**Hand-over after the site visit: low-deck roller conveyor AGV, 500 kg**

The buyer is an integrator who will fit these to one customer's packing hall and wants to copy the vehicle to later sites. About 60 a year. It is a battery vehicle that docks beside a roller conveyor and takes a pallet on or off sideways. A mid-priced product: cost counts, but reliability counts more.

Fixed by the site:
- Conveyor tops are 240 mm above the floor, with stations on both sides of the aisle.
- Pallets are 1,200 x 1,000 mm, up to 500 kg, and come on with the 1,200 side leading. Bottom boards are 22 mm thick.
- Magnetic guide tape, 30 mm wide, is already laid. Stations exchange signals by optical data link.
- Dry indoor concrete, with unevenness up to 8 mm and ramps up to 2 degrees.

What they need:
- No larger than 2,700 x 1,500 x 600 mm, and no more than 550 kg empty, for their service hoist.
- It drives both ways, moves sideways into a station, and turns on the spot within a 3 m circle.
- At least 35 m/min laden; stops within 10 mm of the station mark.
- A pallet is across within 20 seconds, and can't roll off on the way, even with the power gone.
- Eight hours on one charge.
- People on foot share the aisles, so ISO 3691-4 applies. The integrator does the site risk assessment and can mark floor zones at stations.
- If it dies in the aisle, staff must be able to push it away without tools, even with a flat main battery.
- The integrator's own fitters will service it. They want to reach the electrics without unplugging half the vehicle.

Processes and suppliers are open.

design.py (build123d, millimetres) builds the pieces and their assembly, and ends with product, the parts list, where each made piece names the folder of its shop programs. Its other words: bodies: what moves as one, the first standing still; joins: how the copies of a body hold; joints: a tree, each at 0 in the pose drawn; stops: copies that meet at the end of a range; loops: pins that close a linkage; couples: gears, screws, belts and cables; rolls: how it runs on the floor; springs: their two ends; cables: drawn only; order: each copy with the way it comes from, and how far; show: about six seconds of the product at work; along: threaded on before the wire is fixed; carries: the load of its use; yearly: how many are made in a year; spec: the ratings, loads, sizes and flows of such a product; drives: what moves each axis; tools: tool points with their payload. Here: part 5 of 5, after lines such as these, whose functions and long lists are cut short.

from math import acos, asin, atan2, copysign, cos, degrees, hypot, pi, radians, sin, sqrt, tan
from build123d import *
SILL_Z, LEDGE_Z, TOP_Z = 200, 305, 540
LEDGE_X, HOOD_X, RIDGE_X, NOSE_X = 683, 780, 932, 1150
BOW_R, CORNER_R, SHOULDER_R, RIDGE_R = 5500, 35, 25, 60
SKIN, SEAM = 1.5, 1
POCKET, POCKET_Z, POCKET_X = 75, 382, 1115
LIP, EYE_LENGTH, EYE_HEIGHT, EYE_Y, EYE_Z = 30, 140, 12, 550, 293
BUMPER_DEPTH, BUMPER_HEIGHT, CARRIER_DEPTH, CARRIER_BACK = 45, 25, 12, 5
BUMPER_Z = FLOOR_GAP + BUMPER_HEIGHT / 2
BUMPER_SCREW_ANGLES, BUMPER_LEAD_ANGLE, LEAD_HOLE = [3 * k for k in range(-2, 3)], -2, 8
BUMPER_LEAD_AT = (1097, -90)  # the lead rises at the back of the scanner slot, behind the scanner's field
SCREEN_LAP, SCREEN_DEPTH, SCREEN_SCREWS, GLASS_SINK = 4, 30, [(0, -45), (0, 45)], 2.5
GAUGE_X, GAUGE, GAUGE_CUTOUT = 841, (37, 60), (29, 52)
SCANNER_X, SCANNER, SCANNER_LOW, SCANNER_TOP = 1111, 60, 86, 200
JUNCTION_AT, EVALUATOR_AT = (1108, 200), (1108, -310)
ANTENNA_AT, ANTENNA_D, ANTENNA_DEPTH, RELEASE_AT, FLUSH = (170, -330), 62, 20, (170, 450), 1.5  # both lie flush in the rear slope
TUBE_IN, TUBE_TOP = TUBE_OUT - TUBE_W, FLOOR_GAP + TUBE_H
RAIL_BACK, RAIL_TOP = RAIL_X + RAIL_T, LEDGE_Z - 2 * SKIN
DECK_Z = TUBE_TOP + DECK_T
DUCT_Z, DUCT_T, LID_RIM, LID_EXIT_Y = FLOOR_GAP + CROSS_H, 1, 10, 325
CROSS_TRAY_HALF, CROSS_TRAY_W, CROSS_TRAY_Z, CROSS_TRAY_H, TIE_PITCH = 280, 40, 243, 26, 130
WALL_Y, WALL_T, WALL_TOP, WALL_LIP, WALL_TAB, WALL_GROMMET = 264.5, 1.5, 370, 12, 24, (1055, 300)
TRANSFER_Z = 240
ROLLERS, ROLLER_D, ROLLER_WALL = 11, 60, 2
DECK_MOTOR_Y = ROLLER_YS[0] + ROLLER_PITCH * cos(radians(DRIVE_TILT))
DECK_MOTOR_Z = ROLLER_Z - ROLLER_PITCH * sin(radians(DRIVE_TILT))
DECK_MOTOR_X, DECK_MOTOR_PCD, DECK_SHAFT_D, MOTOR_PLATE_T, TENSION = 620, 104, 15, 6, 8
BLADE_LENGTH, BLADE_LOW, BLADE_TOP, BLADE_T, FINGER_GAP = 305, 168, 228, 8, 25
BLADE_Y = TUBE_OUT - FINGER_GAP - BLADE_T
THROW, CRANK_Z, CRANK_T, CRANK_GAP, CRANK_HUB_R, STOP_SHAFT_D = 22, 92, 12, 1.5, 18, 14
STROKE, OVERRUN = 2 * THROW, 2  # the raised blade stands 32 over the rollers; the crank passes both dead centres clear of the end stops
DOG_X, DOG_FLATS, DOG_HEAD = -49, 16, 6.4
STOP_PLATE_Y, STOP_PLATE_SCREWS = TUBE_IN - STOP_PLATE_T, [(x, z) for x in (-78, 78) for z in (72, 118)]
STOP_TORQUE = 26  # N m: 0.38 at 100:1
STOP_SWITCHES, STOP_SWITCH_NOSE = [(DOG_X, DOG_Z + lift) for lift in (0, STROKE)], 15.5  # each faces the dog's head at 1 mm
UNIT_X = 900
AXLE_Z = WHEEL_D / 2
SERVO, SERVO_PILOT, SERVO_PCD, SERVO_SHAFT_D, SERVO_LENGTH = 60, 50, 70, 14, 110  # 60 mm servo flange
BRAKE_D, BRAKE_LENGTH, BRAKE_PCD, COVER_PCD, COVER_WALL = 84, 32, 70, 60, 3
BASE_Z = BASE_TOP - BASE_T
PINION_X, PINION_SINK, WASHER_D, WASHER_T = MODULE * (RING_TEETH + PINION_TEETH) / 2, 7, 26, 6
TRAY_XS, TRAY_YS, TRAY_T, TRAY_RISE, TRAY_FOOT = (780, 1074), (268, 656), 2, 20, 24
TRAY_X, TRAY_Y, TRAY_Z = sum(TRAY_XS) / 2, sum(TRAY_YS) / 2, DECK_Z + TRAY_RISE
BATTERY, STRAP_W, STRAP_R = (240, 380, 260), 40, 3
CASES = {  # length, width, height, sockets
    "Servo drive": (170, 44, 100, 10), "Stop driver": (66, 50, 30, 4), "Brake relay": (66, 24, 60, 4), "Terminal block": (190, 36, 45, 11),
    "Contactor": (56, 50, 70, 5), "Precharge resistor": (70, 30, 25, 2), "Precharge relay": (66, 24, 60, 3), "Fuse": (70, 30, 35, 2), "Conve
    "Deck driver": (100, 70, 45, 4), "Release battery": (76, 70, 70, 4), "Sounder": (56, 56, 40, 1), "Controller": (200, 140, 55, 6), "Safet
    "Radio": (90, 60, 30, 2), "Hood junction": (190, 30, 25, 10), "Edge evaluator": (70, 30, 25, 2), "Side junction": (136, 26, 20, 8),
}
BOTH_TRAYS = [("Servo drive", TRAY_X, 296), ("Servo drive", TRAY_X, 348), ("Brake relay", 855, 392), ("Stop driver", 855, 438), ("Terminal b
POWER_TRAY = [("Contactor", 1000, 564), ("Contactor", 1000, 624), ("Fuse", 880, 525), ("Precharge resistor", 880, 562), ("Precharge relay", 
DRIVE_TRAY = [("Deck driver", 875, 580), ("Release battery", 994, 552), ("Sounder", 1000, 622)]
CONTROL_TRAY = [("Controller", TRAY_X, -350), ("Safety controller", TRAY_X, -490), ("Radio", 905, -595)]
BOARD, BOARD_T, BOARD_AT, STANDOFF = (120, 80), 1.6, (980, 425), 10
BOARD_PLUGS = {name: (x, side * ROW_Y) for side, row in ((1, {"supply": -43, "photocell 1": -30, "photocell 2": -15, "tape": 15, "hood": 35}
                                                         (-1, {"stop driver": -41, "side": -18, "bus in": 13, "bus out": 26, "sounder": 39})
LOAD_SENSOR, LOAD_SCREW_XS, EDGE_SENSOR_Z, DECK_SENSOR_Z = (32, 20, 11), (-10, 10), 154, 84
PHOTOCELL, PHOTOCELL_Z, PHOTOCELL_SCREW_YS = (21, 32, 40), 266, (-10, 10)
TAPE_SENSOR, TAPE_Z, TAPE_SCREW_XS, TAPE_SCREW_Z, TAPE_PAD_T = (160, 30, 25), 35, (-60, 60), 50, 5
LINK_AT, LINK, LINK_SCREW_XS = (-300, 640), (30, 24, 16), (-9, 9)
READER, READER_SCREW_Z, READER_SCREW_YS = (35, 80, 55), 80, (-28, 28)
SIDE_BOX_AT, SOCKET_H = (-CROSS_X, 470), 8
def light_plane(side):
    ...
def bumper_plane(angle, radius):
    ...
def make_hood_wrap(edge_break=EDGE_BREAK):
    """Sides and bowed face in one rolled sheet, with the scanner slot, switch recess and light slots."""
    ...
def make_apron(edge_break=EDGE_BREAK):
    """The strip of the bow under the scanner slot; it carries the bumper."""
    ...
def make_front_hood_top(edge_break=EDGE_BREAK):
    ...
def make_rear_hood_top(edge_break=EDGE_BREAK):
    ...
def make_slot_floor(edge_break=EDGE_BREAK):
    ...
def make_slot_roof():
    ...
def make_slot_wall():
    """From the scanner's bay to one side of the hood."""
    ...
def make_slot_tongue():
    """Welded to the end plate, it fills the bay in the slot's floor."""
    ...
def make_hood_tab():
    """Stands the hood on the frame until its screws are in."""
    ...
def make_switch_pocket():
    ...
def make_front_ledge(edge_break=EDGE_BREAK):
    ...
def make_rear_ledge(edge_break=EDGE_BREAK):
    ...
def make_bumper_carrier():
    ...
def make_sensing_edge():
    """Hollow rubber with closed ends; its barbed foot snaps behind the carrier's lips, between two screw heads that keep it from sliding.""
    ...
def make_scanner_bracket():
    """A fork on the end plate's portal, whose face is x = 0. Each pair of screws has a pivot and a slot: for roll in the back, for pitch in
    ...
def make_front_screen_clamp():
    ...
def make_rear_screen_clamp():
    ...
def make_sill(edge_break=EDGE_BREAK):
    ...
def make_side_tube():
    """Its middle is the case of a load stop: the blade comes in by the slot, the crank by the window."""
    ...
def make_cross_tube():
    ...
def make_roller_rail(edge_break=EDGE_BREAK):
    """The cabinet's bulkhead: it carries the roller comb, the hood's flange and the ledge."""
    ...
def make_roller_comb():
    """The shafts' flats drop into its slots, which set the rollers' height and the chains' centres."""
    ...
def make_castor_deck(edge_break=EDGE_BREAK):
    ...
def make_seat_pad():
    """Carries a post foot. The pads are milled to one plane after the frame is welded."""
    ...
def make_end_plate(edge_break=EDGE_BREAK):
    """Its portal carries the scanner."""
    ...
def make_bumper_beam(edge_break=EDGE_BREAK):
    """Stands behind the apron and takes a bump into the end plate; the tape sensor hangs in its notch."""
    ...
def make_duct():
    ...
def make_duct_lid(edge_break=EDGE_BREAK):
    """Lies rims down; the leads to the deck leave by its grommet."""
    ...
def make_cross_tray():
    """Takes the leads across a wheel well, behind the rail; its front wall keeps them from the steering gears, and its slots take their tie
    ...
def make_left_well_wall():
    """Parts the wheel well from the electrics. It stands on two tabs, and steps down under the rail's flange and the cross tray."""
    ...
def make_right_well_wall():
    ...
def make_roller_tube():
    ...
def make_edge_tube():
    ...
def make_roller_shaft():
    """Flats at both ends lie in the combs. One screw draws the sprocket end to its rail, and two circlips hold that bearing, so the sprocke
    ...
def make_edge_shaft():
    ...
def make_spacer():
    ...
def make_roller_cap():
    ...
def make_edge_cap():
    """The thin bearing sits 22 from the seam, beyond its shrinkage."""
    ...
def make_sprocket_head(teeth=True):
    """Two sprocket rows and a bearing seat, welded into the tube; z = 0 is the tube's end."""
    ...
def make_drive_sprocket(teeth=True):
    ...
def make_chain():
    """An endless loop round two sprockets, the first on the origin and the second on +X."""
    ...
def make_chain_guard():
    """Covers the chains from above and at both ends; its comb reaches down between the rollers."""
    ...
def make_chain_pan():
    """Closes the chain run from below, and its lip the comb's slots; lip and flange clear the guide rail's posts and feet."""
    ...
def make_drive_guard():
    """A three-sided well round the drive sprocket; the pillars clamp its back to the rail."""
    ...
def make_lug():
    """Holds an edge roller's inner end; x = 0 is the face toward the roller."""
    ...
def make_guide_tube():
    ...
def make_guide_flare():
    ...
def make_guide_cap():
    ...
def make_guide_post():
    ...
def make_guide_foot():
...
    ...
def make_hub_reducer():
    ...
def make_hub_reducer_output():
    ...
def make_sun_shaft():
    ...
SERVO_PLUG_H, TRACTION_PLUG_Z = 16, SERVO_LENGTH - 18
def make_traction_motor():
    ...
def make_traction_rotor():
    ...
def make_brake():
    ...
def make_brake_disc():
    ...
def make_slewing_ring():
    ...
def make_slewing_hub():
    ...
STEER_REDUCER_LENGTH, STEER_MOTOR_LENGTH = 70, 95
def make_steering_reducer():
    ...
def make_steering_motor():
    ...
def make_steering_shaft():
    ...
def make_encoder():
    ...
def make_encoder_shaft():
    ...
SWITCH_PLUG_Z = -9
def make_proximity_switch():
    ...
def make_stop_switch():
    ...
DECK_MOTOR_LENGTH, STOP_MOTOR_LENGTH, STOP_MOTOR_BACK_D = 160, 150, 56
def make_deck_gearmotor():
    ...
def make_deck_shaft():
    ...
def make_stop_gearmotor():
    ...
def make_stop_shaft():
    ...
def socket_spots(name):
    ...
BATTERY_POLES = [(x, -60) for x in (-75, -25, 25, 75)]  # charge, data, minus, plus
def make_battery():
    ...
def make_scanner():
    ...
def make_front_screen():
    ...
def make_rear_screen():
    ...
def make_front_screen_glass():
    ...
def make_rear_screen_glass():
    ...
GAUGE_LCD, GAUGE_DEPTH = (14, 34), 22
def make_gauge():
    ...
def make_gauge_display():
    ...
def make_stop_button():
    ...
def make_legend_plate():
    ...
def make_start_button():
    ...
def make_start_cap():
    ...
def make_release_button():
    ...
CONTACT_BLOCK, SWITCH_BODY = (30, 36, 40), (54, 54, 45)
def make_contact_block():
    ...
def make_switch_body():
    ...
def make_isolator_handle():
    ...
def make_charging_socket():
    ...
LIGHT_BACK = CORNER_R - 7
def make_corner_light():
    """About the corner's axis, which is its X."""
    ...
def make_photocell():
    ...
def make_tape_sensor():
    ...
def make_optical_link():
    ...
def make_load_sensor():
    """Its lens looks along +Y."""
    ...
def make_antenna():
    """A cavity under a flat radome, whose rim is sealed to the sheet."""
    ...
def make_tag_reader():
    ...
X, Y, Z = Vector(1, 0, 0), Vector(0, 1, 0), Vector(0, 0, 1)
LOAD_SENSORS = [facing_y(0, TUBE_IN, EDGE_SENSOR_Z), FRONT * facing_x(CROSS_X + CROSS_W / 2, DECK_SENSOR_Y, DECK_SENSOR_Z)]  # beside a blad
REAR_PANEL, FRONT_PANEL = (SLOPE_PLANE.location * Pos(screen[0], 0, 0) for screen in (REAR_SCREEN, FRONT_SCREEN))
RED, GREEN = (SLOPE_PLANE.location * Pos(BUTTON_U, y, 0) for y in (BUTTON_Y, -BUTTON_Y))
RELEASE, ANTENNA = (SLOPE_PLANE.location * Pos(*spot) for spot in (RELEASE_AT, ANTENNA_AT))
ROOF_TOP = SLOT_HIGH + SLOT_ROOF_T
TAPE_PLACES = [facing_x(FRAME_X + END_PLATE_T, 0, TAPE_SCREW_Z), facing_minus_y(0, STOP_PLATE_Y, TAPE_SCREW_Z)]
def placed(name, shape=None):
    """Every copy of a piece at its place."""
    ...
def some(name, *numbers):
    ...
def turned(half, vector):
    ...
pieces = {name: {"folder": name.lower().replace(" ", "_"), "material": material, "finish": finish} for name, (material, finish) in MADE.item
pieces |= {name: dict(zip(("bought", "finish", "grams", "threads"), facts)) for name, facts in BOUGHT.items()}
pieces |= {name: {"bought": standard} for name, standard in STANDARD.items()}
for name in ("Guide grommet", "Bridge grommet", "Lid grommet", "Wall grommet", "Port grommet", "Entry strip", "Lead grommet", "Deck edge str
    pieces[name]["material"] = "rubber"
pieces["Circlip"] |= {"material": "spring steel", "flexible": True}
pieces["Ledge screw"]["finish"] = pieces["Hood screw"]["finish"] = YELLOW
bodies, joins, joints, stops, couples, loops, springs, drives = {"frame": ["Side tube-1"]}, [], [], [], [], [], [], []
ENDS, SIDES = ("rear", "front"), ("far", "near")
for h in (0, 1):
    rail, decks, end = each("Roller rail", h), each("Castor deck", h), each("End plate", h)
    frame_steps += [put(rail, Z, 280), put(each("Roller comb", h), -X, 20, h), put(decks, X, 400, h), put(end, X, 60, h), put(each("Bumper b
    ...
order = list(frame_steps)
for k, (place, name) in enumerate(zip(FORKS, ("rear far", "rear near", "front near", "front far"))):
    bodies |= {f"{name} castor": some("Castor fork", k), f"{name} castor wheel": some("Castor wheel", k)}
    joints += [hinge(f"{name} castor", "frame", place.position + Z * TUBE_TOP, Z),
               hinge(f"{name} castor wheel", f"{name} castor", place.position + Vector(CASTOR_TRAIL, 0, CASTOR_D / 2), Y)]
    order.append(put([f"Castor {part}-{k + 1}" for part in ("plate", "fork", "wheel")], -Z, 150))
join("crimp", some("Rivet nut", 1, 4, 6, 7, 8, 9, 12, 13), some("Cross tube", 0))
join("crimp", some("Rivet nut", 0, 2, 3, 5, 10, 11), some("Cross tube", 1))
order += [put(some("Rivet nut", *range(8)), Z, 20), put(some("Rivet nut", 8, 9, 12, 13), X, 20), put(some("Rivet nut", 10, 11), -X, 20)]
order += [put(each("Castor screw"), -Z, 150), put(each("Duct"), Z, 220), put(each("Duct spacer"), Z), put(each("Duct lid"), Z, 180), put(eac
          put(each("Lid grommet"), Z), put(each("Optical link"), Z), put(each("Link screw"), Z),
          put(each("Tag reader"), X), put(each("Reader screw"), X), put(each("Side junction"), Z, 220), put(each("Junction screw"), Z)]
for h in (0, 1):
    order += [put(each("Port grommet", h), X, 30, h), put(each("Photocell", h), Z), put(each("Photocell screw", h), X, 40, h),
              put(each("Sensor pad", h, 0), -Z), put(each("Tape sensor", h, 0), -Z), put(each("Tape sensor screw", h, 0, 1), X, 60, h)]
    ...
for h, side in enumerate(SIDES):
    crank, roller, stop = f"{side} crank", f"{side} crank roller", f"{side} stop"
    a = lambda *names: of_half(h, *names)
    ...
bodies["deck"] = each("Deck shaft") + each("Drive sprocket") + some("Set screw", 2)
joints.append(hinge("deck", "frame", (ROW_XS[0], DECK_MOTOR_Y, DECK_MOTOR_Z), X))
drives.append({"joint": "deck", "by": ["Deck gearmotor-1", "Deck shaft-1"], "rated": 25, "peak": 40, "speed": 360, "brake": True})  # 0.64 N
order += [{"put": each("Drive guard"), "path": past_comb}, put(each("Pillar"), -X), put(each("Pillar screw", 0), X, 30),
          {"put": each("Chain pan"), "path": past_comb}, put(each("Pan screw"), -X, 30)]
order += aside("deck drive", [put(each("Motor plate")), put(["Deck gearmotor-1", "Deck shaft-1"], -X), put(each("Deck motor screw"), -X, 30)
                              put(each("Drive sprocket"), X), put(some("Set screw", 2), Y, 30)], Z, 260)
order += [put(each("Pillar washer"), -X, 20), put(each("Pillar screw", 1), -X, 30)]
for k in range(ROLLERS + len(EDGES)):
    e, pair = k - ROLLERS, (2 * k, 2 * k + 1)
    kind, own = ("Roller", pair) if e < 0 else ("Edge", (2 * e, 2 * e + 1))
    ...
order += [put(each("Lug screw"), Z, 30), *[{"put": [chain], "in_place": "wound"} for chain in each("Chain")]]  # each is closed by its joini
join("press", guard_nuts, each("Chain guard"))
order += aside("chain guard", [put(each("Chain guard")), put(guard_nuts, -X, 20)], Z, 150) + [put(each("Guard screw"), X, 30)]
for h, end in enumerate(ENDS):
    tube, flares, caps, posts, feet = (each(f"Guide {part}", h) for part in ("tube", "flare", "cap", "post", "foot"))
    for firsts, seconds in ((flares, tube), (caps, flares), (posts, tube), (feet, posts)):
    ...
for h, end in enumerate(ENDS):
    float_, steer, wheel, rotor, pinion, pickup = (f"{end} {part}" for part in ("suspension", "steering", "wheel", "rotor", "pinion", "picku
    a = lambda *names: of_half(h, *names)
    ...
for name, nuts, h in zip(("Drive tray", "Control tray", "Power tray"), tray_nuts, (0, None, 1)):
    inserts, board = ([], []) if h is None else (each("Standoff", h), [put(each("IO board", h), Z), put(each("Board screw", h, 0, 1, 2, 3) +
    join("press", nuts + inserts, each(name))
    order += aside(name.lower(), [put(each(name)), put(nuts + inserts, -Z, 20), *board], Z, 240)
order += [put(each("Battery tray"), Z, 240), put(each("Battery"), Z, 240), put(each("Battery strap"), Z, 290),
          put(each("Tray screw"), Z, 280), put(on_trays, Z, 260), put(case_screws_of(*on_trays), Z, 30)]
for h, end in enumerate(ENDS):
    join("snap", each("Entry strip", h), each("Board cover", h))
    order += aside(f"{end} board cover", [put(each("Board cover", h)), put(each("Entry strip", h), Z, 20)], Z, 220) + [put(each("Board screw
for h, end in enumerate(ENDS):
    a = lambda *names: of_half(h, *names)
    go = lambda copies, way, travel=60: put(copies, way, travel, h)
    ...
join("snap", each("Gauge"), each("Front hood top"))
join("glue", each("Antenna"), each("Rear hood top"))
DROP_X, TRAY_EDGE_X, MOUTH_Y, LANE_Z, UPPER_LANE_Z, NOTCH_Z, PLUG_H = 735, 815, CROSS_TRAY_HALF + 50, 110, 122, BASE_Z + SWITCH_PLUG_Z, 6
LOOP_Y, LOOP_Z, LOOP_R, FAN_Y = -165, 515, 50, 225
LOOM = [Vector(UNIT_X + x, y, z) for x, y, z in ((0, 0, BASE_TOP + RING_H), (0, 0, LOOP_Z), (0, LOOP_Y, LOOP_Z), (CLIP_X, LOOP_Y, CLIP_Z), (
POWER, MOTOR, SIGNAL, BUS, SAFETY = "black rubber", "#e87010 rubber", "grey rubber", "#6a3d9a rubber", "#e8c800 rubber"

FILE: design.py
def socket(name, k, nth=0):
    x, y = [(x, y) for other, x, y in BOTH_TRAYS + POWER_TRAY + DRIVE_TRAY + CONTROL_TRAY if other == name][nth]
    return x + socket_spots(name)[k][0], y, TRAY_Z + CASES[name][2] + SOCKET_H


def sockets(name, nth=0):
    return [socket(name, k, nth) for k in range(CASES[name][3])]


def junction(name, at, base):
    return [(at[0], at[1] + along, base + CASES[name][2] + SOCKET_H) for along, _ in socket_spots(name)]


TRACTION_DRIVE, STEERING_DRIVE = (sockets("Servo drive", nth) for nth in (0, 1))
FIRST_CONTACTOR, SECOND_CONTACTOR = (sockets("Contactor", nth) for nth in (0, 1))
TERMINAL, BRAKE_RELAY, SAFETY_PORT = sockets("Terminal block"), sockets("Brake relay"), sockets("Safety controller")
STOP_DRIVER, DECK_DRIVER, PRECHARGE_RELAY, BACK_UP = map(sockets, ("Stop driver", "Deck driver", "Precharge relay", "Release battery"))
EVALUATOR = junction("Edge evaluator", EVALUATOR_AT, ROOF_TOP)
HOOD_PORT, SIDE_PORT = junction("Hood junction", JUNCTION_AT, ROOF_TOP), junction("Side junction", SIDE_BOX_AT, DUCT_Z)
PLUG = {name: (BOARD_AT[0] + x, BOARD_AT[1] + y, BOARD_Z + BOARD_T + PLUG_H) for name, (x, y) in BOARD_PLUGS.items()}
CHARGE_POLE, DATA_POLE, MINUS_POLE, PLUS_POLE = ((TRAY_X + x, y - TRAY_Y, DECK_Z + TRAY_T + BATTERY[2] + SOCKET_H) for x, y in BATTERY_POLES)


def rise(start, z):
    return [start, (*start[:2], z)]


def fall(end, z):
    return rise(end, z)[::-1]


def over(start, end, z):
    return rise(start, z) + fall(end, z)


def leave(place, start, way, run):
    """A lead that leaves a placed piece straight."""
    return [tuple((place * Pos(Vector(start) + Vector(way) * length)).position) for length in (0, run)]


def to_edge(start, z):
    return rise(start, z) + [(min(TRAY_EDGE_X, start[0] - 55), start[1], z)]


def to_duct(start, z, y, level=LANE_Z):
    """From a tray down through the deck's window, to a lane of the duct."""
    return to_edge(start, z) + [(DROP_X, y, level)]


def out_of_duct(x, y, z, level=LANE_Z):
    """Up through the lid's grommet."""
    return rise((x, y, level), z)


def across(x, height, side):
    """Through the cross tray from that side, so high over its floor."""
    return [(x, way * copysign(MOUTH_Y, side), CROSS_TRAY_Z + height) for way in (1, -1)]


def cross_over(first, x, height, second):
    """Joins two ways that run from their sockets toward the cross tray."""
    return first + across(x, height, first[-1][1]) + second[::-1]


def from_battery(pole, z, y):
    """Over the battery's edge and down its side, between the straps."""
    return rise(pole, z) + rise((HOOD_X + 14, y, z), CROSS_TRAY_Z + 25)


def through_wall(side, offset):
    x, z = WALL_GROMMET
    return [(x + offset, side * (WALL_Y + y), z) for y in (-45, 45)]


def from_other_end(way):
    return [(-x, -y, z) for x, y, z in reversed(way)]


def through_axis(lead, x, y, end):
    """From the steered unit through a cheek's notch, up the slewing bearing's bore and round the loom's loop to a drive; x, y is its place in the loom."""
    ways = [(b - a).normalized() for a, b in zip(LOOM, LOOM[1:])]
    corners = [LOOM[0] + Vector(x, y)]
    for corner, before, after in zip(LOOM[1:], ways, ways[1:] + ways[-1:]):
        corners.append(corners[-1] + before * ((corner - corners[-1]).dot(before + after) / before.dot(before + after)))
    grip, *loop, fan = map(tuple, corners)
    steered = [(UNIT_X + u, v, w) for u, v, w in lead + [(x, y, NOTCH_Z + 2)]] + [grip]
    return [(*corner, "steered") for corner in steered] + [(*corner, "loop") for corner in loop] + [fan] + fall(end, fan[2])


def cable(diameter, finish, way, half):
    points, through = [Vector(*corner[:3]) for corner in way], []
    ways = [(b - a).normalized() for a, b in zip(points, points[1:])]
    for corner, point, before, after in zip(way, points, ways[:1] + ways, ways + ways[-1:]):
        body = f"{ENDS[half]} steering" if "steered" in corner else "frame"
        run = (LOOP_R if "loop" in corner else 3.2 * diameter) * tan(radians(before.get_angle(after)) / 2)
        stations = [(point - before * run, before), (point + after * run, after)] if run > 0.01 else [(point, after)]
        through += [[body, turned(half, at), turned(half, heading)] for at, heading in stations]
    return {"d": diameter, "finish": finish, "through": through}


MOTOR_PLUG_Y, MOTOR_PLUG_Z = CHEEK_OUT + TRACTION_PLUG_Z, AXLE_Z + SERVO / 2 + SERVO_PLUG_H
STEER_PLUG_Y, STEER_PLUG_Z = -SERVO / 2 - SERVO_PLUG_H, BASE_Z - STEER_REDUCER_LENGTH - STEER_MOTOR_LENGTH + 18
LIMIT_X, LIMIT_Y, HOME_X = SWITCH_SPOTS[0][0] - 10, SWITCH_SPOTS[0][1], SWITCH_SPOTS[1][0] + 10
STOP_SWITCH_Y, ENCODER_LEAD_Z, SIDE_LEAD_Z = STOP_PLATE_Y + SWITCH_PLUG_Z, BASE_Z - 20, 155
SCANNER_LEAD = rise((SCANNER_X + 10, 0, SCANNER_TOP), WALL_GROMMET[1]) + [(WALL_GROMMET[0], 0, WALL_GROMMET[1])]
PHOTOCELL_X, PHOTOCELL_LEAD_Z = RAIL_BACK + 5, CROSS_TRAY_Z + 2
SWITCH_SIDE = SWITCH_BODY[0] / 2
BUMPER_LEAD = leave(bumper_plane(BUMPER_LEAD_ANGLE, BOW_R + CARRIER_BACK + 1).location, (0, 0, 0), Z, 30) + rise((*BUMPER_LEAD_AT, BUMPER_Z), 225)


def steering_lead(plug_x, y, x):
    return [(PINION_X + plug_x, STEER_PLUG_Y, STEER_PLUG_Z), *rise((PINION_X + plug_x, y, STEER_PLUG_Z), NOTCH_Z), (x, y, NOTCH_Z)]


def to_side_junction(corners, port):
    return corners[:-1] + rise(corners[-1], SIDE_LEAD_Z) + fall(SIDE_PORT[port], SIDE_LEAD_Z)


def stop_switch_lead(k, x, port):
    z = STOP_SWITCHES[k][1]
    return to_side_junction([(DOG_X - 10, STOP_SWITCH_Y, z), (x, STOP_SWITCH_Y, z)], port)


def recess_lead(z):
    """From the switch recess round the cabinet's corner, as a service loop."""
    return [(POCKET_X - 30, SWITCH_SIDE, z), (POCKET_X - 30, 240, z), (1070, 630, z), (800, 630, z)]


def isolator_lead(z, end):
    return recess_lead(z) + [(800, end[1] - 50, z)] + fall(end, z)


EACH_END = {  # diameter, sheath, way
    "traction motor": (7, MOTOR, through_axis(rise((9, MOTOR_PLUG_Y, MOTOR_PLUG_Z), NOTCH_Z), 3.1, 4.4, TRACTION_DRIVE[4])),
    "traction encoder": (6, SIGNAL, through_axis(rise((-9, MOTOR_PLUG_Y, MOTOR_PLUG_Z), NOTCH_Z), -3.4, 4.8, TRACTION_DRIVE[2])),
    "brake": (4, POWER, through_axis(rise((0, -CHEEK_OUT - BRAKE_LEAD_Z, AXLE_Z + BRAKE_D / 2), NOTCH_Z), -2.6, -2.5, BRAKE_RELAY[1])),
    "steering motor": (7, MOTOR, through_axis(steering_lead(-9, -72, 17), 4.6, -2.8, STEERING_DRIVE[5])),
    "steering encoder": (5, SIGNAL, through_axis(steering_lead(9, -79, 9), -0.2, -6.4, STEERING_DRIVE[4])),
    "absolute encoder": (5, SIGNAL, through_axis([(ENCODER_AT[0] - 19, ENCODER_AT[1], ENCODER_LEAD_Z), (-18, ENCODER_AT[1], ENCODER_LEAD_Z)], -6.4, 0.1, STEERING_DRIVE[2])),
    "left limit": (3, SIGNAL, through_axis([(LIMIT_X, LIMIT_Y, NOTCH_Z), (17, LIMIT_Y, NOTCH_Z)], 7.2, 1.5, STEERING_DRIVE[6])),
    "steering zero": (3, SIGNAL, through_axis([(HOME_X, 0, NOTCH_Z)], -6.3, -3.9, STEERING_DRIVE[1])),
    "right limit": (3, SIGNAL, through_axis([(LIMIT_X, -LIMIT_Y, NOTCH_Z), (-8, -LIMIT_Y, NOTCH_Z)], -4.2, -6, STEERING_DRIVE[3])),
    "brake output": (4, POWER, over(TRACTION_DRIVE[5], BRAKE_RELAY[2], 295)),
    "steering drive safety": (6, SAFETY, over(TRACTION_DRIVE[6], STEERING_DRIVE[9], 310)),
    "traction drive supply": (8, POWER, over(TERMINAL[2], TRACTION_DRIVE[0], 305)),
    "steering drive supply": (7, POWER, over(TERMINAL[0], STEERING_DRIVE[0], 300)),
    "stop driver supply": (5, POWER, over(TERMINAL[1], STOP_DRIVER[2], 255)),
    "board supply": (4, POWER, over(TERMINAL[4], PLUG["supply"], 240)),
    "bus to steering drive": (5, BUS, over(PLUG["bus out"], STEERING_DRIVE[8], 295)),
    "bus to traction drive": (5, BUS, over(STEERING_DRIVE[7], TRACTION_DRIVE[7], 295)),
    "stop driver control": (4, SIGNAL, over(PLUG["stop driver"], STOP_DRIVER[3], 225)),
    "stop motor": (6, MOTOR, to_duct(STOP_DRIVER[0], 230, 333) + out_of_duct(2, 333, 170)
                   + fall((0, STOP_PLATE_Y - STOP_MOTOR_LENGTH + 14, CRANK_Z + STOP_MOTOR_BACK_D / 2), 170)),
    "side junction": (6, SIGNAL, to_duct(PLUG["side"], 265, 326) + out_of_duct(-8, 326, 165) + fall(SIDE_PORT[0], 165)),
    "deck sensor": (4, SIGNAL, to_side_junction(leave(LOAD_SENSORS[1], (-LOAD_SENSOR[0] / 2, 0, LOAD_SENSOR[2] / 2), -X, 195), 2)),
    "side tape sensor": (5, BUS, to_side_junction(leave(TAPE_PLACES[1], (-30, 0, TAPE_PAD_T + TAPE_SENSOR[1]), Z, 45) + [(-190, 470, TAPE_SCREW_Z)], 3)),
    "stop up switch": (3, SIGNAL, stop_switch_lead(1, -170, 4)),
    "stop down switch": (3, SIGNAL, stop_switch_lead(0, -185, 5)),
    "edge sensor": (4, SIGNAL, leave(LOAD_SENSORS[0], (LOAD_SENSOR[0] / 2, 0, LOAD_SENSOR[2] / 2), X, 30) + [(-90, 580, EDGE_SENSOR_Z)] + fall(SIDE_PORT[6], EDGE_SENSOR_Z)),
    "optical link": (4, SIGNAL, [(x, LINK_AT[1], TUBE_TOP + LINK[2] / 2) for x in (LINK_AT[0] + LINK[0] / 2, SIDE_BOX_AT[0])] + fall(SIDE_PORT[7], SIDE_LEAD_Z)),
    "left photocell": (4, SIGNAL, rise((PHOTOCELL_X, EYE_Y, PHOTOCELL_Z - 6), PHOTOCELL_LEAD_Z) + fall(PLUG["photocell 1"], PHOTOCELL_LEAD_Z)),
    "right photocell": (4, SIGNAL, rise((PHOTOCELL_X, -EYE_Y, PHOTOCELL_Z - 6), PHOTOCELL_LEAD_Z) + [(PHOTOCELL_X, 515, PHOTOCELL_LEAD_Z)] + fall(PLUG["photocell 2"], 260)),
    "end tape sensor": (5, BUS, leave(TAPE_PLACES[0], (TAPE_SENSOR[0] / 2, 0, 17), X, 25) + [(1102, 150, 68), *rise((1058, 150, 68), WALL_GROMMET[1])]
                        + through_wall(1, 3) + fall(PLUG["tape"], WALL_GROMMET[1])),
    "hood signals": (8, SIGNAL, rise(HOOD_PORT[9], 440) + [(830, 400, 440), (830, PLUG["hood"][1], 330)] + fall(PLUG["hood"], 330)),
    "bumper": (4, SAFETY, BUMPER_LEAD + fall(EVALUATOR[1], 225)),
    "edge evaluator": (5, SAFETY, over(EVALUATOR[0], HOOD_PORT[3], 335)),
    "stop button": (5, SAFETY, leave(RED, (0, 0, -SKIN - CONTACT_BLOCK[2]), -Z, 30) + [(1100, 560, 400)] + fall(HOOD_PORT[5], 250)),
    "start button": (5, SIGNAL, leave(GREEN, (0, 0, -SKIN - CONTACT_BLOCK[2]), -Z, 25) + rise((1100, -560, 425), 330) + fall(HOOD_PORT[2], 330)),
    "left light": (4, SIGNAL, leave(light_plane(1).location, (-60, 0, LIGHT_BACK), -Z, 20) + fall(HOOD_PORT[6], 240)),
    "right light": (4, SIGNAL, leave(light_plane(-1).location, (-60, 0, LIGHT_BACK), -Z, 20) + [(1108, -450, 325)] + fall(HOOD_PORT[1], 325)),
}
FRONT_END = {
    "screen": (6, BUS, leave(FRONT_PANEL, (25, 85, -SCREEN_DEPTH), -Z, 30) + fall(HOOD_PORT[4], 280)),
    "gauge": (4, BUS, rise((GAUGE_X, 0, TOP_Z - GAUGE_DEPTH), 495) + [(GAUGE_X, 150, 495)] + fall(HOOD_PORT[7], 455)),
    "battery data": (5, BUS, cross_over(from_battery(DATA_POLE, 437, -400), 704, 11, to_edge(TRACTION_DRIVE[8], 298))),
    "battery plus": (8, MOTOR, cross_over(from_battery(PLUS_POLE, 455, -480), 704, 4, to_edge(socket("Fuse", 1), 270))),
    "battery minus": (8, POWER, cross_over(from_battery(MINUS_POLE, 446, -440), 713, 4, to_edge(TERMINAL[6], 285))),
    "isolator in": (8, MOTOR, isolator_lead(POCKET_Z - 14, socket("Fuse", 0))),
    "isolator out": (8, MOTOR, isolator_lead(POCKET_Z + 14, TERMINAL[9])),
    "first contactor": (8, MOTOR, over(TERMINAL[10], FIRST_CONTACTOR[4], 275)),
    "second contactor": (8, MOTOR, over(FIRST_CONTACTOR[0], SECOND_CONTACTOR[0], 275)),
    "precharge in": (4, MOTOR, over(SECOND_CONTACTOR[1], PRECHARGE_RELAY[2], 295)),
    "precharge resistor": (4, MOTOR, over(PRECHARGE_RELAY[0], socket("Precharge resistor", 1), 255)),
    "precharge out": (4, MOTOR, over(socket("Precharge resistor", 0), SECOND_CONTACTOR[3], 285)),
    "drive rail": (8, MOTOR, over(SECOND_CONTACTOR[4], TERMINAL[8], 275)),
    "converter in": (6, POWER, over(TERMINAL[7], socket("Converter", 1), 250)),
    "converter out": (6, POWER, over(socket("Converter", 0), TERMINAL[3], 245)),
    "feed to the rear": (12, POWER, to_edge(TERMINAL[5], 300) + across(724, 6, 1) + [(DROP_X, -286, LANE_Z)] + from_other_end(to_duct(TERMINAL[7], 340, 286))),
    "hood safety": (8, SAFETY, rise(HOOD_PORT[8], 425) + [(820, 385, 425), (TRAY_EDGE_X, 301, 300), (DROP_X, 301, LANE_Z)] + from_other_end(to_duct(SAFETY_PORT[8], 310, -301))),
    "scanner": (6, SAFETY, SCANNER_LEAD + through_wall(1, -3) + [(1030, 375, 320), (TRAY_EDGE_X, 375, 320), (DROP_X, 288, UPPER_LANE_Z)]
                + from_other_end(to_duct(SAFETY_PORT[7], 305, -288, UPPER_LANE_Z))),
    "brake release": (4, POWER, to_edge(BRAKE_RELAY[3], 280) + across(713, 11, 1) + [(DROP_X, -340, LANE_Z)] + from_other_end(to_duct(BACK_UP[0], 275, 340))),
}
REAR_END = {
    "screen": (6, BUS, leave(REAR_PANEL, (-30, 60, -SCREEN_DEPTH), -Z, 30) + fall(HOOD_PORT[4], 280)),
    "charging": (9, MOTOR, recess_lead(POCKET_Z) + [(800, 300, 320), (DROP_X - 10, 300, 160), (DROP_X - 15, 300, LANE_Z)]
                 + from_other_end(rise(CHARGE_POLE, 450) + rise((794, -300, 450), 270) + fall((DROP_X - 15, -300, LANE_Z), 200))),
    "release state": (4, SAFETY, leave(RELEASE, (8, 0, -SKIN - CONTACT_BLOCK[2]), -Z, 25) + [(1085, 450, 340)] + fall(HOOD_PORT[0], 300)),
    "release button": (5, POWER, leave(RELEASE, (-8, 0, -SKIN - CONTACT_BLOCK[2]), -Z, 25) + [(1000, 640, 420), (820, 640, 420), *rise((820, 500, 420), 345)] + fall(BACK_UP[3], 345)),
    "release battery supply": (4, POWER, over(TERMINAL[8], BACK_UP[2], 265)),
    "brake release": (4, POWER, over(BACK_UP[1], BRAKE_RELAY[3], 285)),
    "charging pilot": (4, SAFETY, [(POCKET_X - 18, SWITCH_SIDE, POCKET_Z - 14), *fall(HOOD_PORT[7], POCKET_Z - 14)]),
    "deck driver supply": (6, POWER, over(TERMINAL[5], DECK_DRIVER[2], 245)),
    "bus to deck driver": (5, BUS, over(TRACTION_DRIVE[8], DECK_DRIVER[3], 300)),
    "deck motor": (8, MOTOR, to_duct(DECK_DRIVER[0], 250, 319) + out_of_duct(4, 319, 170)
                   + [(300, -400, 160), (300, DECK_MOTOR_Y, DECK_MOTOR_Z), (DECK_MOTOR_X - DECK_MOTOR_LENGTH, DECK_MOTOR_Y, DECK_MOTOR_Z)]),
    "sounder": (4, SIGNAL, over(PLUG["sounder"], socket("Sounder", 0), 275)),

    "controller supply": (5, POWER, cross_over(to_edge(TERMINAL[10], 275), 708, 2.5, to_edge(socket("Controller", 5), 280))),
    "safety controller supply": (5, POWER, cross_over(to_edge(TERMINAL[9], 268), 702, 2.5, to_edge(SAFETY_PORT[15], 300))),
    "radio": (5, BUS, over(socket("Controller", 2), socket("Radio", 0), 325)),
    "antenna": (3, POWER, rise(socket("Radio", 1), 490) + [(810, -595, 490), (810, ANTENNA_AT[1], 350)] + leave(ANTENNA, (0, 0, -ANTENNA_DEPTH), -Z, 30)[::-1]),
    "safety state": (4, SIGNAL, over(socket("Controller", 3), SAFETY_PORT[9], 320)),
    "rear bus": (5, BUS, cross_over(to_edge(socket("Controller", 4), 270), 699, 8, to_edge(PLUG["bus in"], 290))),
    "hood safety": (8, SAFETY, cross_over(rise(HOOD_PORT[8], 425) + [(820, 385, 425), (TRAY_EDGE_X, 385, 290)], 725, 4, to_edge(SAFETY_PORT[16], 305))),
    "scanner": (6, SAFETY, SCANNER_LEAD + through_wall(-1, 0) + fall(SAFETY_PORT[17], WALL_GROMMET[1])),
    "rear drive safety": (6, SAFETY, cross_over(to_edge(SAFETY_PORT[14], 295), 716, 3, to_edge(TRACTION_DRIVE[9], 300))),
    "rear brake relay": (4, SAFETY, cross_over(to_edge(SAFETY_PORT[13], 290), 705, 8, to_edge(BRAKE_RELAY[0], 270))),
    "deck driver safety": (4, SAFETY, cross_over(to_edge(SAFETY_PORT[12], 285), 710, 8, to_edge(DECK_DRIVER[1], 265))),
    "far stop driver safety": (4, SAFETY, cross_over(to_edge(SAFETY_PORT[11], 280), 715, 9, to_edge(STOP_DRIVER[1], 250))),
    "far stop switches": (5, SAFETY, to_edge(SAFETY_PORT[10], 275) + across(722, 11, -1) + [(DROP_X, 332, UPPER_LANE_Z)]
                          + out_of_duct(8, 332, 159, UPPER_LANE_Z) + fall(SIDE_PORT[1], 159)),
    "near stop switches": (5, SAFETY, to_duct(SAFETY_PORT[6], 300, -332, UPPER_LANE_Z) + from_other_end(over(SIDE_PORT[1], (-8, 332, UPPER_LANE_Z), 159))),
    "near stop driver safety": (4, SAFETY, to_duct(SAFETY_PORT[5], 295, -296, UPPER_LANE_Z) + from_other_end(to_duct(STOP_DRIVER[1], 250, 296, UPPER_LANE_Z))),
    "front bus": (5, BUS, to_duct(socket("Controller", 1), 260, -294) + from_other_end(to_duct(PLUG["bus in"], 290, 294))),
    "front drive safety": (6, SAFETY, to_duct(SAFETY_PORT[4], 290, -288) + from_other_end(to_duct(TRACTION_DRIVE[9], 320, 288))),
    "front brake relay": (4, SAFETY, to_duct(SAFETY_PORT[3], 282, -282) + from_other_end(to_duct(BRAKE_RELAY[0], 270, 282))),
    "precharge coil": (4, SAFETY, to_duct(SAFETY_PORT[2], 276, -342, UPPER_LANE_Z) + from_other_end(to_duct(PRECHARGE_RELAY[1], 262, 342, UPPER_LANE_Z))),
    "first coil": (4, SAFETY, to_duct(SAFETY_PORT[1], 270, -339) + from_other_end(to_duct(FIRST_CONTACTOR[2], 270, 339))),
    "second coil": (4, SAFETY, to_duct(SAFETY_PORT[0], 264, -344) + from_other_end(to_duct(SECOND_CONTACTOR[2], 295, 344))),
    "tag reader": (5, BUS, to_duct(socket("Controller", 0), 250, -319) + out_of_duct(4, -319, 165) + fall((288, 0, READER_SCREW_Z + 10), 165)),
}

# Supply rails
#   48 V battery, 80 Ah: battery, 80 A fuse, isolator, front terminal block. The charging socket goes to the battery's fused charge port, which is dead without a charger.
#   48 V drives, 80 A: front terminal block, two contactors in series, both terminal blocks ("feed to the rear" also carries 24 V). The precharge relay and its
#       resistor bridge the second contactor for one second after the first has closed (2.4 A); then the second closes on a charged rail, and the relay opens.
#       So either contactor alone isolates the rail.
#       Four servo drives (traction 10 A and 25 A peak, steering 5 A and 15 A peak), the deck driver (5 A and 10 A peak) and two stop drivers (3.2 A and 6.5 A peak).
#   24 V controls, 10 A: converter, both terminal blocks. Controller, the drives' logic, two I/O boards (1.5 A each), the release battery's charger, and the
#       safety controller with the scanners, edge evaluators, stop switches, relays and contactor coils.
#   24 V brakes, 0.5 A each: traction drive's brake output, both NO contacts of the brake relay, brake. With the relay off, no drive can hold a brake open.
#   24 V brake release, 1 A: release battery (two hours), both NO contacts of the release button, each brake relay's diode input, brake. While the button is held
#       the vehicle can be pushed, also with a stop or bumper pressed, the fuse blown, the isolator off or the battery flat. Letting go brakes it.
#   3.3 V logic, 0.1 A: made on each I/O board.
# Drivers and inputs, each reached by the cable of its name
#   Traction drive: traction motor, traction encoder and brake output. The battery's data lead ends the front bus there.
#   Steering drive: steering motor, steering encoder, absolute encoder, left limit, steering zero and right limit.
#   Deck driver: deck motor, with its Hall sensors and brake. Stop driver: stop motor, with its Hall sensors.
#   I/O board, end tape sensor, sounder and stop driver control; through the side junction the edge sensor, deck sensor, side tape sensor
#       and optical link; through the hood junction ("hood signals") the screen, gauge, lights and one contact of the start button. No safety signal crosses it.
#       The deck sensors look up between the rollers and tell a pallet aboard. The edge sensors look up 12 inside each blade, at the pallet's middle board:
#       no blade rises, and the vehicle doesn't leave, while one of them sees anything.
#   Controller: CANopen to both boards and on to the drives and the battery; radio, tag reader and safety state. Radio: antenna.
# Safety controller; in "hood safety" and "stop switches" every device has its own cores, and its own inputs
#   Inputs, 39 of 48: stop buttons (2 NC each) 4, edge evaluators (2 contacts each, which open when the 8k2 bumper is pressed or cut) 4, scanners (2 OSSD and a warning) 6,
#       stop switches (2 OSSD each) 8, safe speed and steering angle of four servo drives on two channels ("drive safety") 8, the start buttons' other contact
#       (monitored reset) 2, charging pilot 1, release button's NC 1, and in the coils' leads the mirror contacts 2 and the three relays' NC contacts 3.
#   Outputs, 25 of 32: two STO channels to each end's servo drives 4, to the deck driver 2 and to each stop driver 4, the servo drives' speed limit 2, brake relays 2,
#       contactors 2, precharge relay 1, the scanners' field selection 8.
#   Stop button, bumper or release button: every STO, relay and contactor drops at once, until a start button resets them. No reset with a contact welded or the charger plugged in.
#   Scanner: the fields follow direction, speed and docking. The warning field slows; the protective field stops travel, deck and blades by their motors,
#       and every STO and the brakes follow after 0.5 s (SS1), with the contactors left closed.
#   Travel only with both blades up, and deck and stop drivers in STO; these two are let go only at a safe standstill, with traction in STO.
#   Sideways or on the spot, where the scanners see nothing, it moves only in marked zones with 0.5 m of room to escape, at 0.3 m/s (ISO 3691-4), with sounder and lights on.
cables = [cable(*row, half) for half, own in enumerate((REAR_END, FRONT_END)) for row in (EACH_END | own).values()]

if __name__ == "__main__":
    assembly = Compound(children=[
        *placed("Side tube", make_side_tube()),  # Side tube
        *placed("Sill", make_sill()),  # Sill
        *placed("Roller rail", make_roller_rail()),  # Roller rail
        *placed("Roller comb", make_roller_comb()),  # Roller comb
        *placed("Cross tube", make_cross_tube()),  # Cross tube
        *placed("End plate", make_end_plate()),  # End plate
        *placed("Bumper beam", make_bumper_beam()),  # Bumper beam
        *placed("Castor deck", make_castor_deck()),  # Castor deck
        *placed("Seat pad", make_seat_pad()),  # Seat pad
        *placed("Slot tongue", make_slot_tongue()),  # Slot tongue
        *placed("Cross tray", make_cross_tray()),  # Cross tray
        *placed("Cross tray screw"),  # Cross tray screw
        *placed("Left well wall", make_left_well_wall()),  # Left well wall
        *placed("Right well wall", make_right_well_wall()),  # Right well wall
        *placed("Wall screw"),  # Wall screw
        *placed("Wall grommet", make_wall_grommet()),  # Wall grommet
        *placed("Deck edge strip", make_deck_edge_strip()),  # Deck edge strip
        *placed("End edge strip", make_end_edge_strip()),  # End edge strip
        *placed("Rivet nut", make_rivet_nut()),  # Rivet nut
        *placed("Duct", make_duct()),  # Duct
        *placed("Duct spacer", make_duct_spacer()),  # Duct spacer
        *placed("Duct lid", make_duct_lid()),  # Duct lid
        *placed("Lid grommet", make_lid_grommet()),  # Lid grommet
        *placed("Duct screw"),  # Duct screw
        *placed("Port grommet", make_port_grommet()),  # Port grommet
        *placed("Castor plate", make_castor_plate()),  # Castor plate
        *placed("Castor fork", make_castor_fork()),  # Castor fork
        *placed("Castor wheel", make_castor_wheel()),  # Castor wheel
        *placed("Castor screw"),  # Castor screw
        *placed("Roller tube", make_roller_tube()),  # Roller tube
        *placed("Sprocket head", make_sprocket_head()),  # Sprocket head
        *placed("Roller cap", make_roller_cap()),  # Roller cap
        *placed("Roller shaft", make_roller_shaft()),  # Roller shaft
        *placed("Circlip", make_circlip()),  # Circlip
        *placed("Roller bearing inner", make_roller_bearing_inner()),  # Roller bearing inner
        *placed("Roller bearing outer", make_roller_bearing_outer()),  # Roller bearing outer
        *placed("Edge bearing inner", make_edge_bearing_inner()),  # Edge bearing inner
        *placed("Edge bearing outer", make_edge_bearing_outer()),  # Edge bearing outer
        *placed("Spacer", make_spacer()),  # Spacer
        *placed("Shaft screw"),  # Shaft screw
        *placed("Edge tube", make_edge_tube()),  # Edge tube
        *placed("Edge cap", make_edge_cap()),  # Edge cap
        *placed("Edge shaft", make_edge_shaft()),  # Edge shaft
        *placed("Lug", make_lug()),  # Lug
        *placed("Lug screw"),  # Lug screw
        *placed("Chain", make_chain()),  # Chain
        *placed("Chain guard", make_chain_guard()),  # Chain guard
        *placed("Guard screw"),  # Guard screw
        *placed("Chain pan", make_chain_pan()),  # Chain pan
        *placed("Pan screw"),  # Pan screw
        *placed("Drive guard", make_drive_guard()),  # Drive guard
        *placed("Guide tube", make_guide_tube()),  # Guide tube
        *placed("Guide flare", make_guide_flare()),  # Guide flare
        *placed("Guide cap", make_guide_cap()),  # Guide cap
        *placed("Guide post", make_guide_post()),  # Guide post
        *placed("Guide foot", make_guide_foot()),  # Guide foot
        *placed("Guide screw"),  # Guide screw
        *placed("Motor plate", make_motor_plate()),  # Motor plate
        *placed("Deck gearmotor", make_deck_gearmotor()),  # Deck gearmotor
        *placed("Deck shaft", make_deck_shaft()),  # Deck shaft
        *placed("Deck motor screw"),  # Deck motor screw
        *placed("Drive sprocket", make_drive_sprocket()),  # Drive sprocket
        *placed("Set screw"),  # Set screw
        *placed("Pillar", make_pillar()),  # Pillar
        *placed("Pillar washer", make_washer()),  # Pillar washer
        *placed("Pillar screw"),  # Pillar screw
        *placed("Stop blade", make_stop_blade()),  # Stop blade
        *placed("Stop plate", make_stop_plate()),  # Stop plate
        *placed("Stop gearmotor", make_stop_gearmotor()),  # Stop gearmotor
        *placed("Stop shaft", make_stop_shaft()),  # Stop shaft
        *placed("Crank", make_crank()),  # Crank
        *placed("Crank pin", make_crank_pin()),  # Crank pin
        *placed("Crank bearing inner", make_crank_bearing_inner()),  # Crank bearing inner
        *placed("Crank bearing outer", make_crank_bearing_outer()),  # Crank bearing outer
        *placed("Stop motor screw"),  # Stop motor screw
        *placed("Stop bush", make_stop_bush()),  # Stop bush
        *placed("Stop rod", make_stop_rod()),  # Stop rod
        *placed("Blade screw"),  # Blade screw
        *placed("Blade dog"),  # Blade dog
        *placed("Stop plate screw"),  # Stop plate screw
        *placed("Stop switch", make_stop_switch()),  # Stop switch
        *placed("Load sensor", make_load_sensor()),  # Load sensor
        *placed("Load sensor screw"),  # Load sensor screw
        *placed("End washer", make_end_washer()),  # End washer
        *placed("Proximity switch", make_proximity_switch()),  # Proximity switch
        *placed("Tyre", make_tyre()),  # Tyre
        *placed("Tyre band", make_tyre_band()),  # Tyre band
        *placed("Rim screw"),  # Rim screw
        *placed("Hub", make_hub()),  # Hub
        *placed("Stub axle", make_stub_axle()),  # Stub axle
        *placed("Hub reducer", make_hub_reducer()),  # Hub reducer
        *placed("Hub reducer output", make_hub_reducer_output()),  # Hub reducer output
        *placed("Sun shaft", make_sun_shaft()),  # Sun shaft
        *placed("Hub screw"),  # Hub screw
        *placed("Main bearing inner", make_main_bearing_inner()),  # Main bearing inner
        *placed("Main bearing outer", make_main_bearing_outer()),  # Main bearing outer
        *placed("Stub bearing inner", make_stub_bearing_inner()),  # Stub bearing inner
        *placed("Stub bearing outer", make_stub_bearing_outer()),  # Stub bearing outer
        *placed("Hub seal", make_hub_seal()),  # Hub seal
        *placed("Motor cheek", make_motor_cheek()),  # Motor cheek
        *placed("Brake cheek", make_brake_cheek()),  # Brake cheek
        *placed("Reducer screw"),  # Reducer screw
        *placed("Traction motor", make_traction_motor()),  # Traction motor
        *placed("Traction rotor", make_traction_rotor()),  # Traction rotor
        *placed("Motor screw"),  # Motor screw
        *placed("Brake", make_brake()),  # Brake
        *placed("Brake disc", make_brake_disc()),  # Brake disc
        *placed("Brake cover", make_brake_cover()),  # Brake cover
        *placed("Brake screw"),  # Brake screw
        *placed("Cover screw"),  # Cover screw
        *placed("Dowel", make_dowel()),  # Dowel
        *placed("Diamond pin", make_diamond_pin()),  # Diamond pin
        *placed("Base plate", make_base_plate()),  # Base plate
        *placed("Tyre guard spacer", make_tyre_guard_spacer()),  # Tyre guard spacer
        *placed("Tyre guard", make_tyre_guard()),  # Tyre guard
        *placed("Tyre guard screw"),  # Tyre guard screw
        *placed("Slewing hub", make_slewing_hub()),  # Slewing hub
        *placed("Slewing ring", make_slewing_ring()),  # Slewing ring
        *placed("Dog screw"),  # Dog screw
        *placed("Buffer screw"),  # Buffer screw
        *placed("Cheek screw"),  # Cheek screw
        *placed("Ring screw"),  # Ring screw
        *placed("Steering reducer", make_steering_reducer()),  # Steering reducer
        *placed("Steering motor", make_steering_motor()),  # Steering motor
        *placed("Steering shaft", make_steering_shaft()),  # Steering shaft
        *placed("Pinion", make_pinion()),  # Pinion
        *placed("Steering screw"),  # Steering screw
        *placed("Encoder", make_encoder()),  # Encoder
        *placed("Encoder shaft", make_encoder_shaft()),  # Encoder shaft
        *placed("Pickup gear", make_pickup_gear()),  # Pickup gear
        *placed("Encoder screw"),  # Encoder screw
        *placed("Cable guide", make_cable_guide()),  # Cable guide
        *placed("Guide grommet", make_guide_grommet()),  # Guide grommet
        *placed("Cable guide screw"),  # Cable guide screw
        *placed("Floating plate", make_floating_plate()),  # Floating plate
        *placed("Slew screw"),  # Slew screw
        *placed("Post sleeve", make_post_sleeve()),  # Post sleeve
        *placed("Post bush", make_post_bush()),  # Post bush
        *placed("Spring", make_spring()),  # Spring
        *placed("Post", make_post()),  # Post
        *placed("Post foot", make_post_foot()),  # Post foot
        *placed("Bridge", make_bridge()),  # Bridge
        *placed("Post screw"),  # Post screw
        *placed("Bridge screw"),  # Bridge screw
        *placed("Bridge grommet", make_bridge_grommet()),  # Bridge grommet
        *placed("Jack screw"),  # Jack screw
        *placed("Jack nut", make_m10_nut()),  # Jack nut
        *placed("Loom clip", make_loom_clip()),  # Loom clip
        *placed("Clip screw"),  # Clip screw
        *placed("Drive tray", make_drive_tray()),  # Drive tray
        *placed("Control tray", make_control_tray()),  # Control tray
        *placed("Power tray", make_power_tray()),  # Power tray
        *placed("Battery tray", make_battery_tray()),  # Battery tray
        *placed("Battery", make_battery()),  # Battery
        *placed("Battery strap", make_battery_strap()),  # Battery strap
        *placed("Tray screw"),  # Tray screw
        *placed("Servo drive"),  # Servo drive
        *placed("Stop driver"),  # Stop driver
        *placed("Brake relay"),  # Brake relay
        *placed("Terminal block"),  # Terminal block
        *placed("Contactor"),  # Contactor
        *placed("Precharge resistor"),  # Precharge resistor
        *placed("Precharge relay"),  # Precharge relay
        *placed("Fuse"),  # Fuse
        *placed("Converter"),  # Converter
        *placed("Deck driver"),  # Deck driver
        *placed("Release battery"),  # Release battery
        *placed("Sounder"),  # Sounder
        *placed("Controller"),  # Controller
        *placed("Safety controller"),  # Safety controller
        *placed("Radio"),  # Radio
        *placed("Hood junction"),  # Hood junction
        *placed("Edge evaluator"),  # Edge evaluator
        *placed("Side junction"),  # Side junction
        *placed("Junction screw"),  # Junction screw
        *placed("Clinch nut", make_clinch_nut()),  # Clinch nut
        *placed("Case screw"),  # Case screw
        *placed("IO board", make_io_board()),  # IO board
        *placed("Standoff", make_standoff()),  # Standoff
        *placed("Board screw"),  # Board screw
        *placed("Cover spacer", make_cover_spacer()),  # Cover spacer
        *placed("Board cover", make_board_cover()),  # Board cover
        *placed("Entry strip", make_entry_strip()),  # Entry strip
        *placed("Photocell", make_photocell()),  # Photocell
        *placed("Photocell screw"),  # Photocell screw
        *placed("Sensor pad", make_sensor_pad()),  # Sensor pad
        *placed("Tape sensor", make_tape_sensor()),  # Tape sensor
        *placed("Tape sensor screw"),  # Tape sensor screw
        *placed("Optical link", make_optical_link()),  # Optical link
        *placed("Link screw"),  # Link screw
        *placed("Tag reader", make_tag_reader()),  # Tag reader
        *placed("Reader screw"),  # Reader screw
        *placed("Hood wrap", make_hood_wrap()),  # Hood wrap
        *placed("Apron", make_apron()),  # Apron
        *placed("Rear hood top", make_rear_hood_top()),  # Rear hood top
        *placed("Front hood top", make_front_hood_top()),  # Front hood top
        *placed("Rear ledge", make_rear_ledge()),  # Rear ledge
        *placed("Front ledge", make_front_ledge()),  # Front ledge
        *placed("Slot floor", make_slot_floor()),  # Slot floor
        *placed("Slot roof", make_slot_roof()),  # Slot roof
        *placed("Slot wall", make_slot_wall()),  # Slot wall
        *placed("Hood tab", make_hood_tab()),  # Hood tab
        *placed("Hood screw"),  # Hood screw
        *placed("Antenna", make_antenna()),  # Antenna
        *placed("Release button", make_release_button()),  # Release button
        *placed("Release contacts", make_contact_block()),  # Release contacts
        *placed("Lead grommet", make_lead_grommet()),  # Lead grommet
        *placed("Ledge screw"),  # Ledge screw
        *placed("Switch pocket", make_switch_pocket()),  # Switch pocket
        *placed("Bumper carrier", make_bumper_carrier()),  # Bumper carrier
        *placed("Sensing edge", make_sensing_edge()),  # Sensing edge
        *placed("Bumper screw"),  # Bumper screw
        *placed("Edge stop screw"),  # Edge stop screw
        *placed("Scanner", make_scanner()),  # Scanner
        *placed("Scanner bracket", make_scanner_bracket()),  # Scanner bracket
        *placed("Scanner screw"),  # Scanner screw
        *placed("Bracket screw"),  # Bracket screw
        *placed("Rear screen", make_rear_screen()),  # Rear screen
        *placed("Rear screen glass", make_rear_screen_glass()),  # Rear screen glass
        *placed("Rear screen clamp", make_rear_screen_clamp()),  # Rear screen clamp
        *placed("Front screen", make_front_screen()),  # Front screen
        *placed("Front screen glass", make_front_screen_glass()),  # Front screen glass
        *placed("Front screen clamp", make_front_screen_clamp()),  # Front screen clamp
        *placed("Screen screw"),  # Screen screw
        *placed("Gauge", make_gauge()),  # Gauge
        *placed("Gauge display", make_gauge_display()),  # Gauge display
        *placed("Legend plate", make_legend_plate()),  # Legend plate
        *placed("Stop button", make_stop_button()),  # Stop button
        *placed("Stop contacts", make_contact_block()),  # Stop contacts
        *placed("Start button", make_start_button()),  # Start button
        *placed("Start cap", make_start_cap()),  # Start cap
        *placed("Start contacts", make_contact_block()),  # Start contacts
        *placed("Isolator handle", make_isolator_handle()),  # Isolator handle
        *placed("Isolator", make_switch_body()),  # Isolator
        *placed("Charging socket", make_charging_socket()),  # Charging socket
        *placed("Charging contacts", make_switch_body()),  # Charging contacts
        *placed("Corner light", make_corner_light()),  # Corner light
        *placed("End screw"),  # End screw
    ])

product = {
    "name": "Low-deck roller conveyor AGV, 500 kg",
    "yearly": 60,
    "pieces": pieces, "bodies": bodies, "joins": joins, "joints": joints, "stops": stops, "couples": couples, "loops": loops,
    "springs": springs, "drives": drives, "order": order, "cables": cables,
    "rolls": {"along": [1, 0, 0], "wheels": [["rear wheel", "Tyre-1"], ["front wheel", "Tyre-2"]]
              + [[name, copies[0]] for name, copies in bodies.items() if name.endswith("castor wheel")]},
    "tools": [{"on": "Roller shaft-6", "at": [0, 0, TRANSFER_Z], "payload_kg": 500}],  # the deck's middle; the pallet stands on the roller tubes
    "carries": [{"on": some("Roller tube", *range(1, ROLLERS - 1)), "newtons": 4900}],
    "show": [
        {"move": {"far crank": 180, "near crank": 180}, "seconds": 0.8},
        {"move": {"roll": -600}, "seconds": 1.2},
        {"move": {"near crank": 0}, "seconds": 0.8},
        {"move": {"deck": 540}, "seconds": 1.5, "steady": True},
        {"move": {"near crank": 180, "rear steering": 90, "front steering": 90}, "seconds": 1},
        {"move": {"rear steering": 0, "front steering": 0}, "seconds": 1},
        {"move": {"roll": 0}, "seconds": 1.2},
    ],
    "spec": {"size": [2390, 1330, 540], "grams": 400000,
             "volts": 48, "watts": 400, "run_hours": 8,  # the mean draw
             "loads": [{"on": "Stop blade-1", "newtons": 2000, "way": [0, 1, 0], "at": [0, BLADE_Y, BLADE_TOP + STROKE - 6]}],  # a pallet meets the raised blade
             "work": [{"drive": f"{side} crank", "by": "motor", "out": f"{side} stop", "travel": STROKE, "rated": 1000 * STOP_TORQUE,
                       "newtons": 900} for side in SIDES]},  # the friction of a pallet that the deck has pressed on the blade with 830 N
}
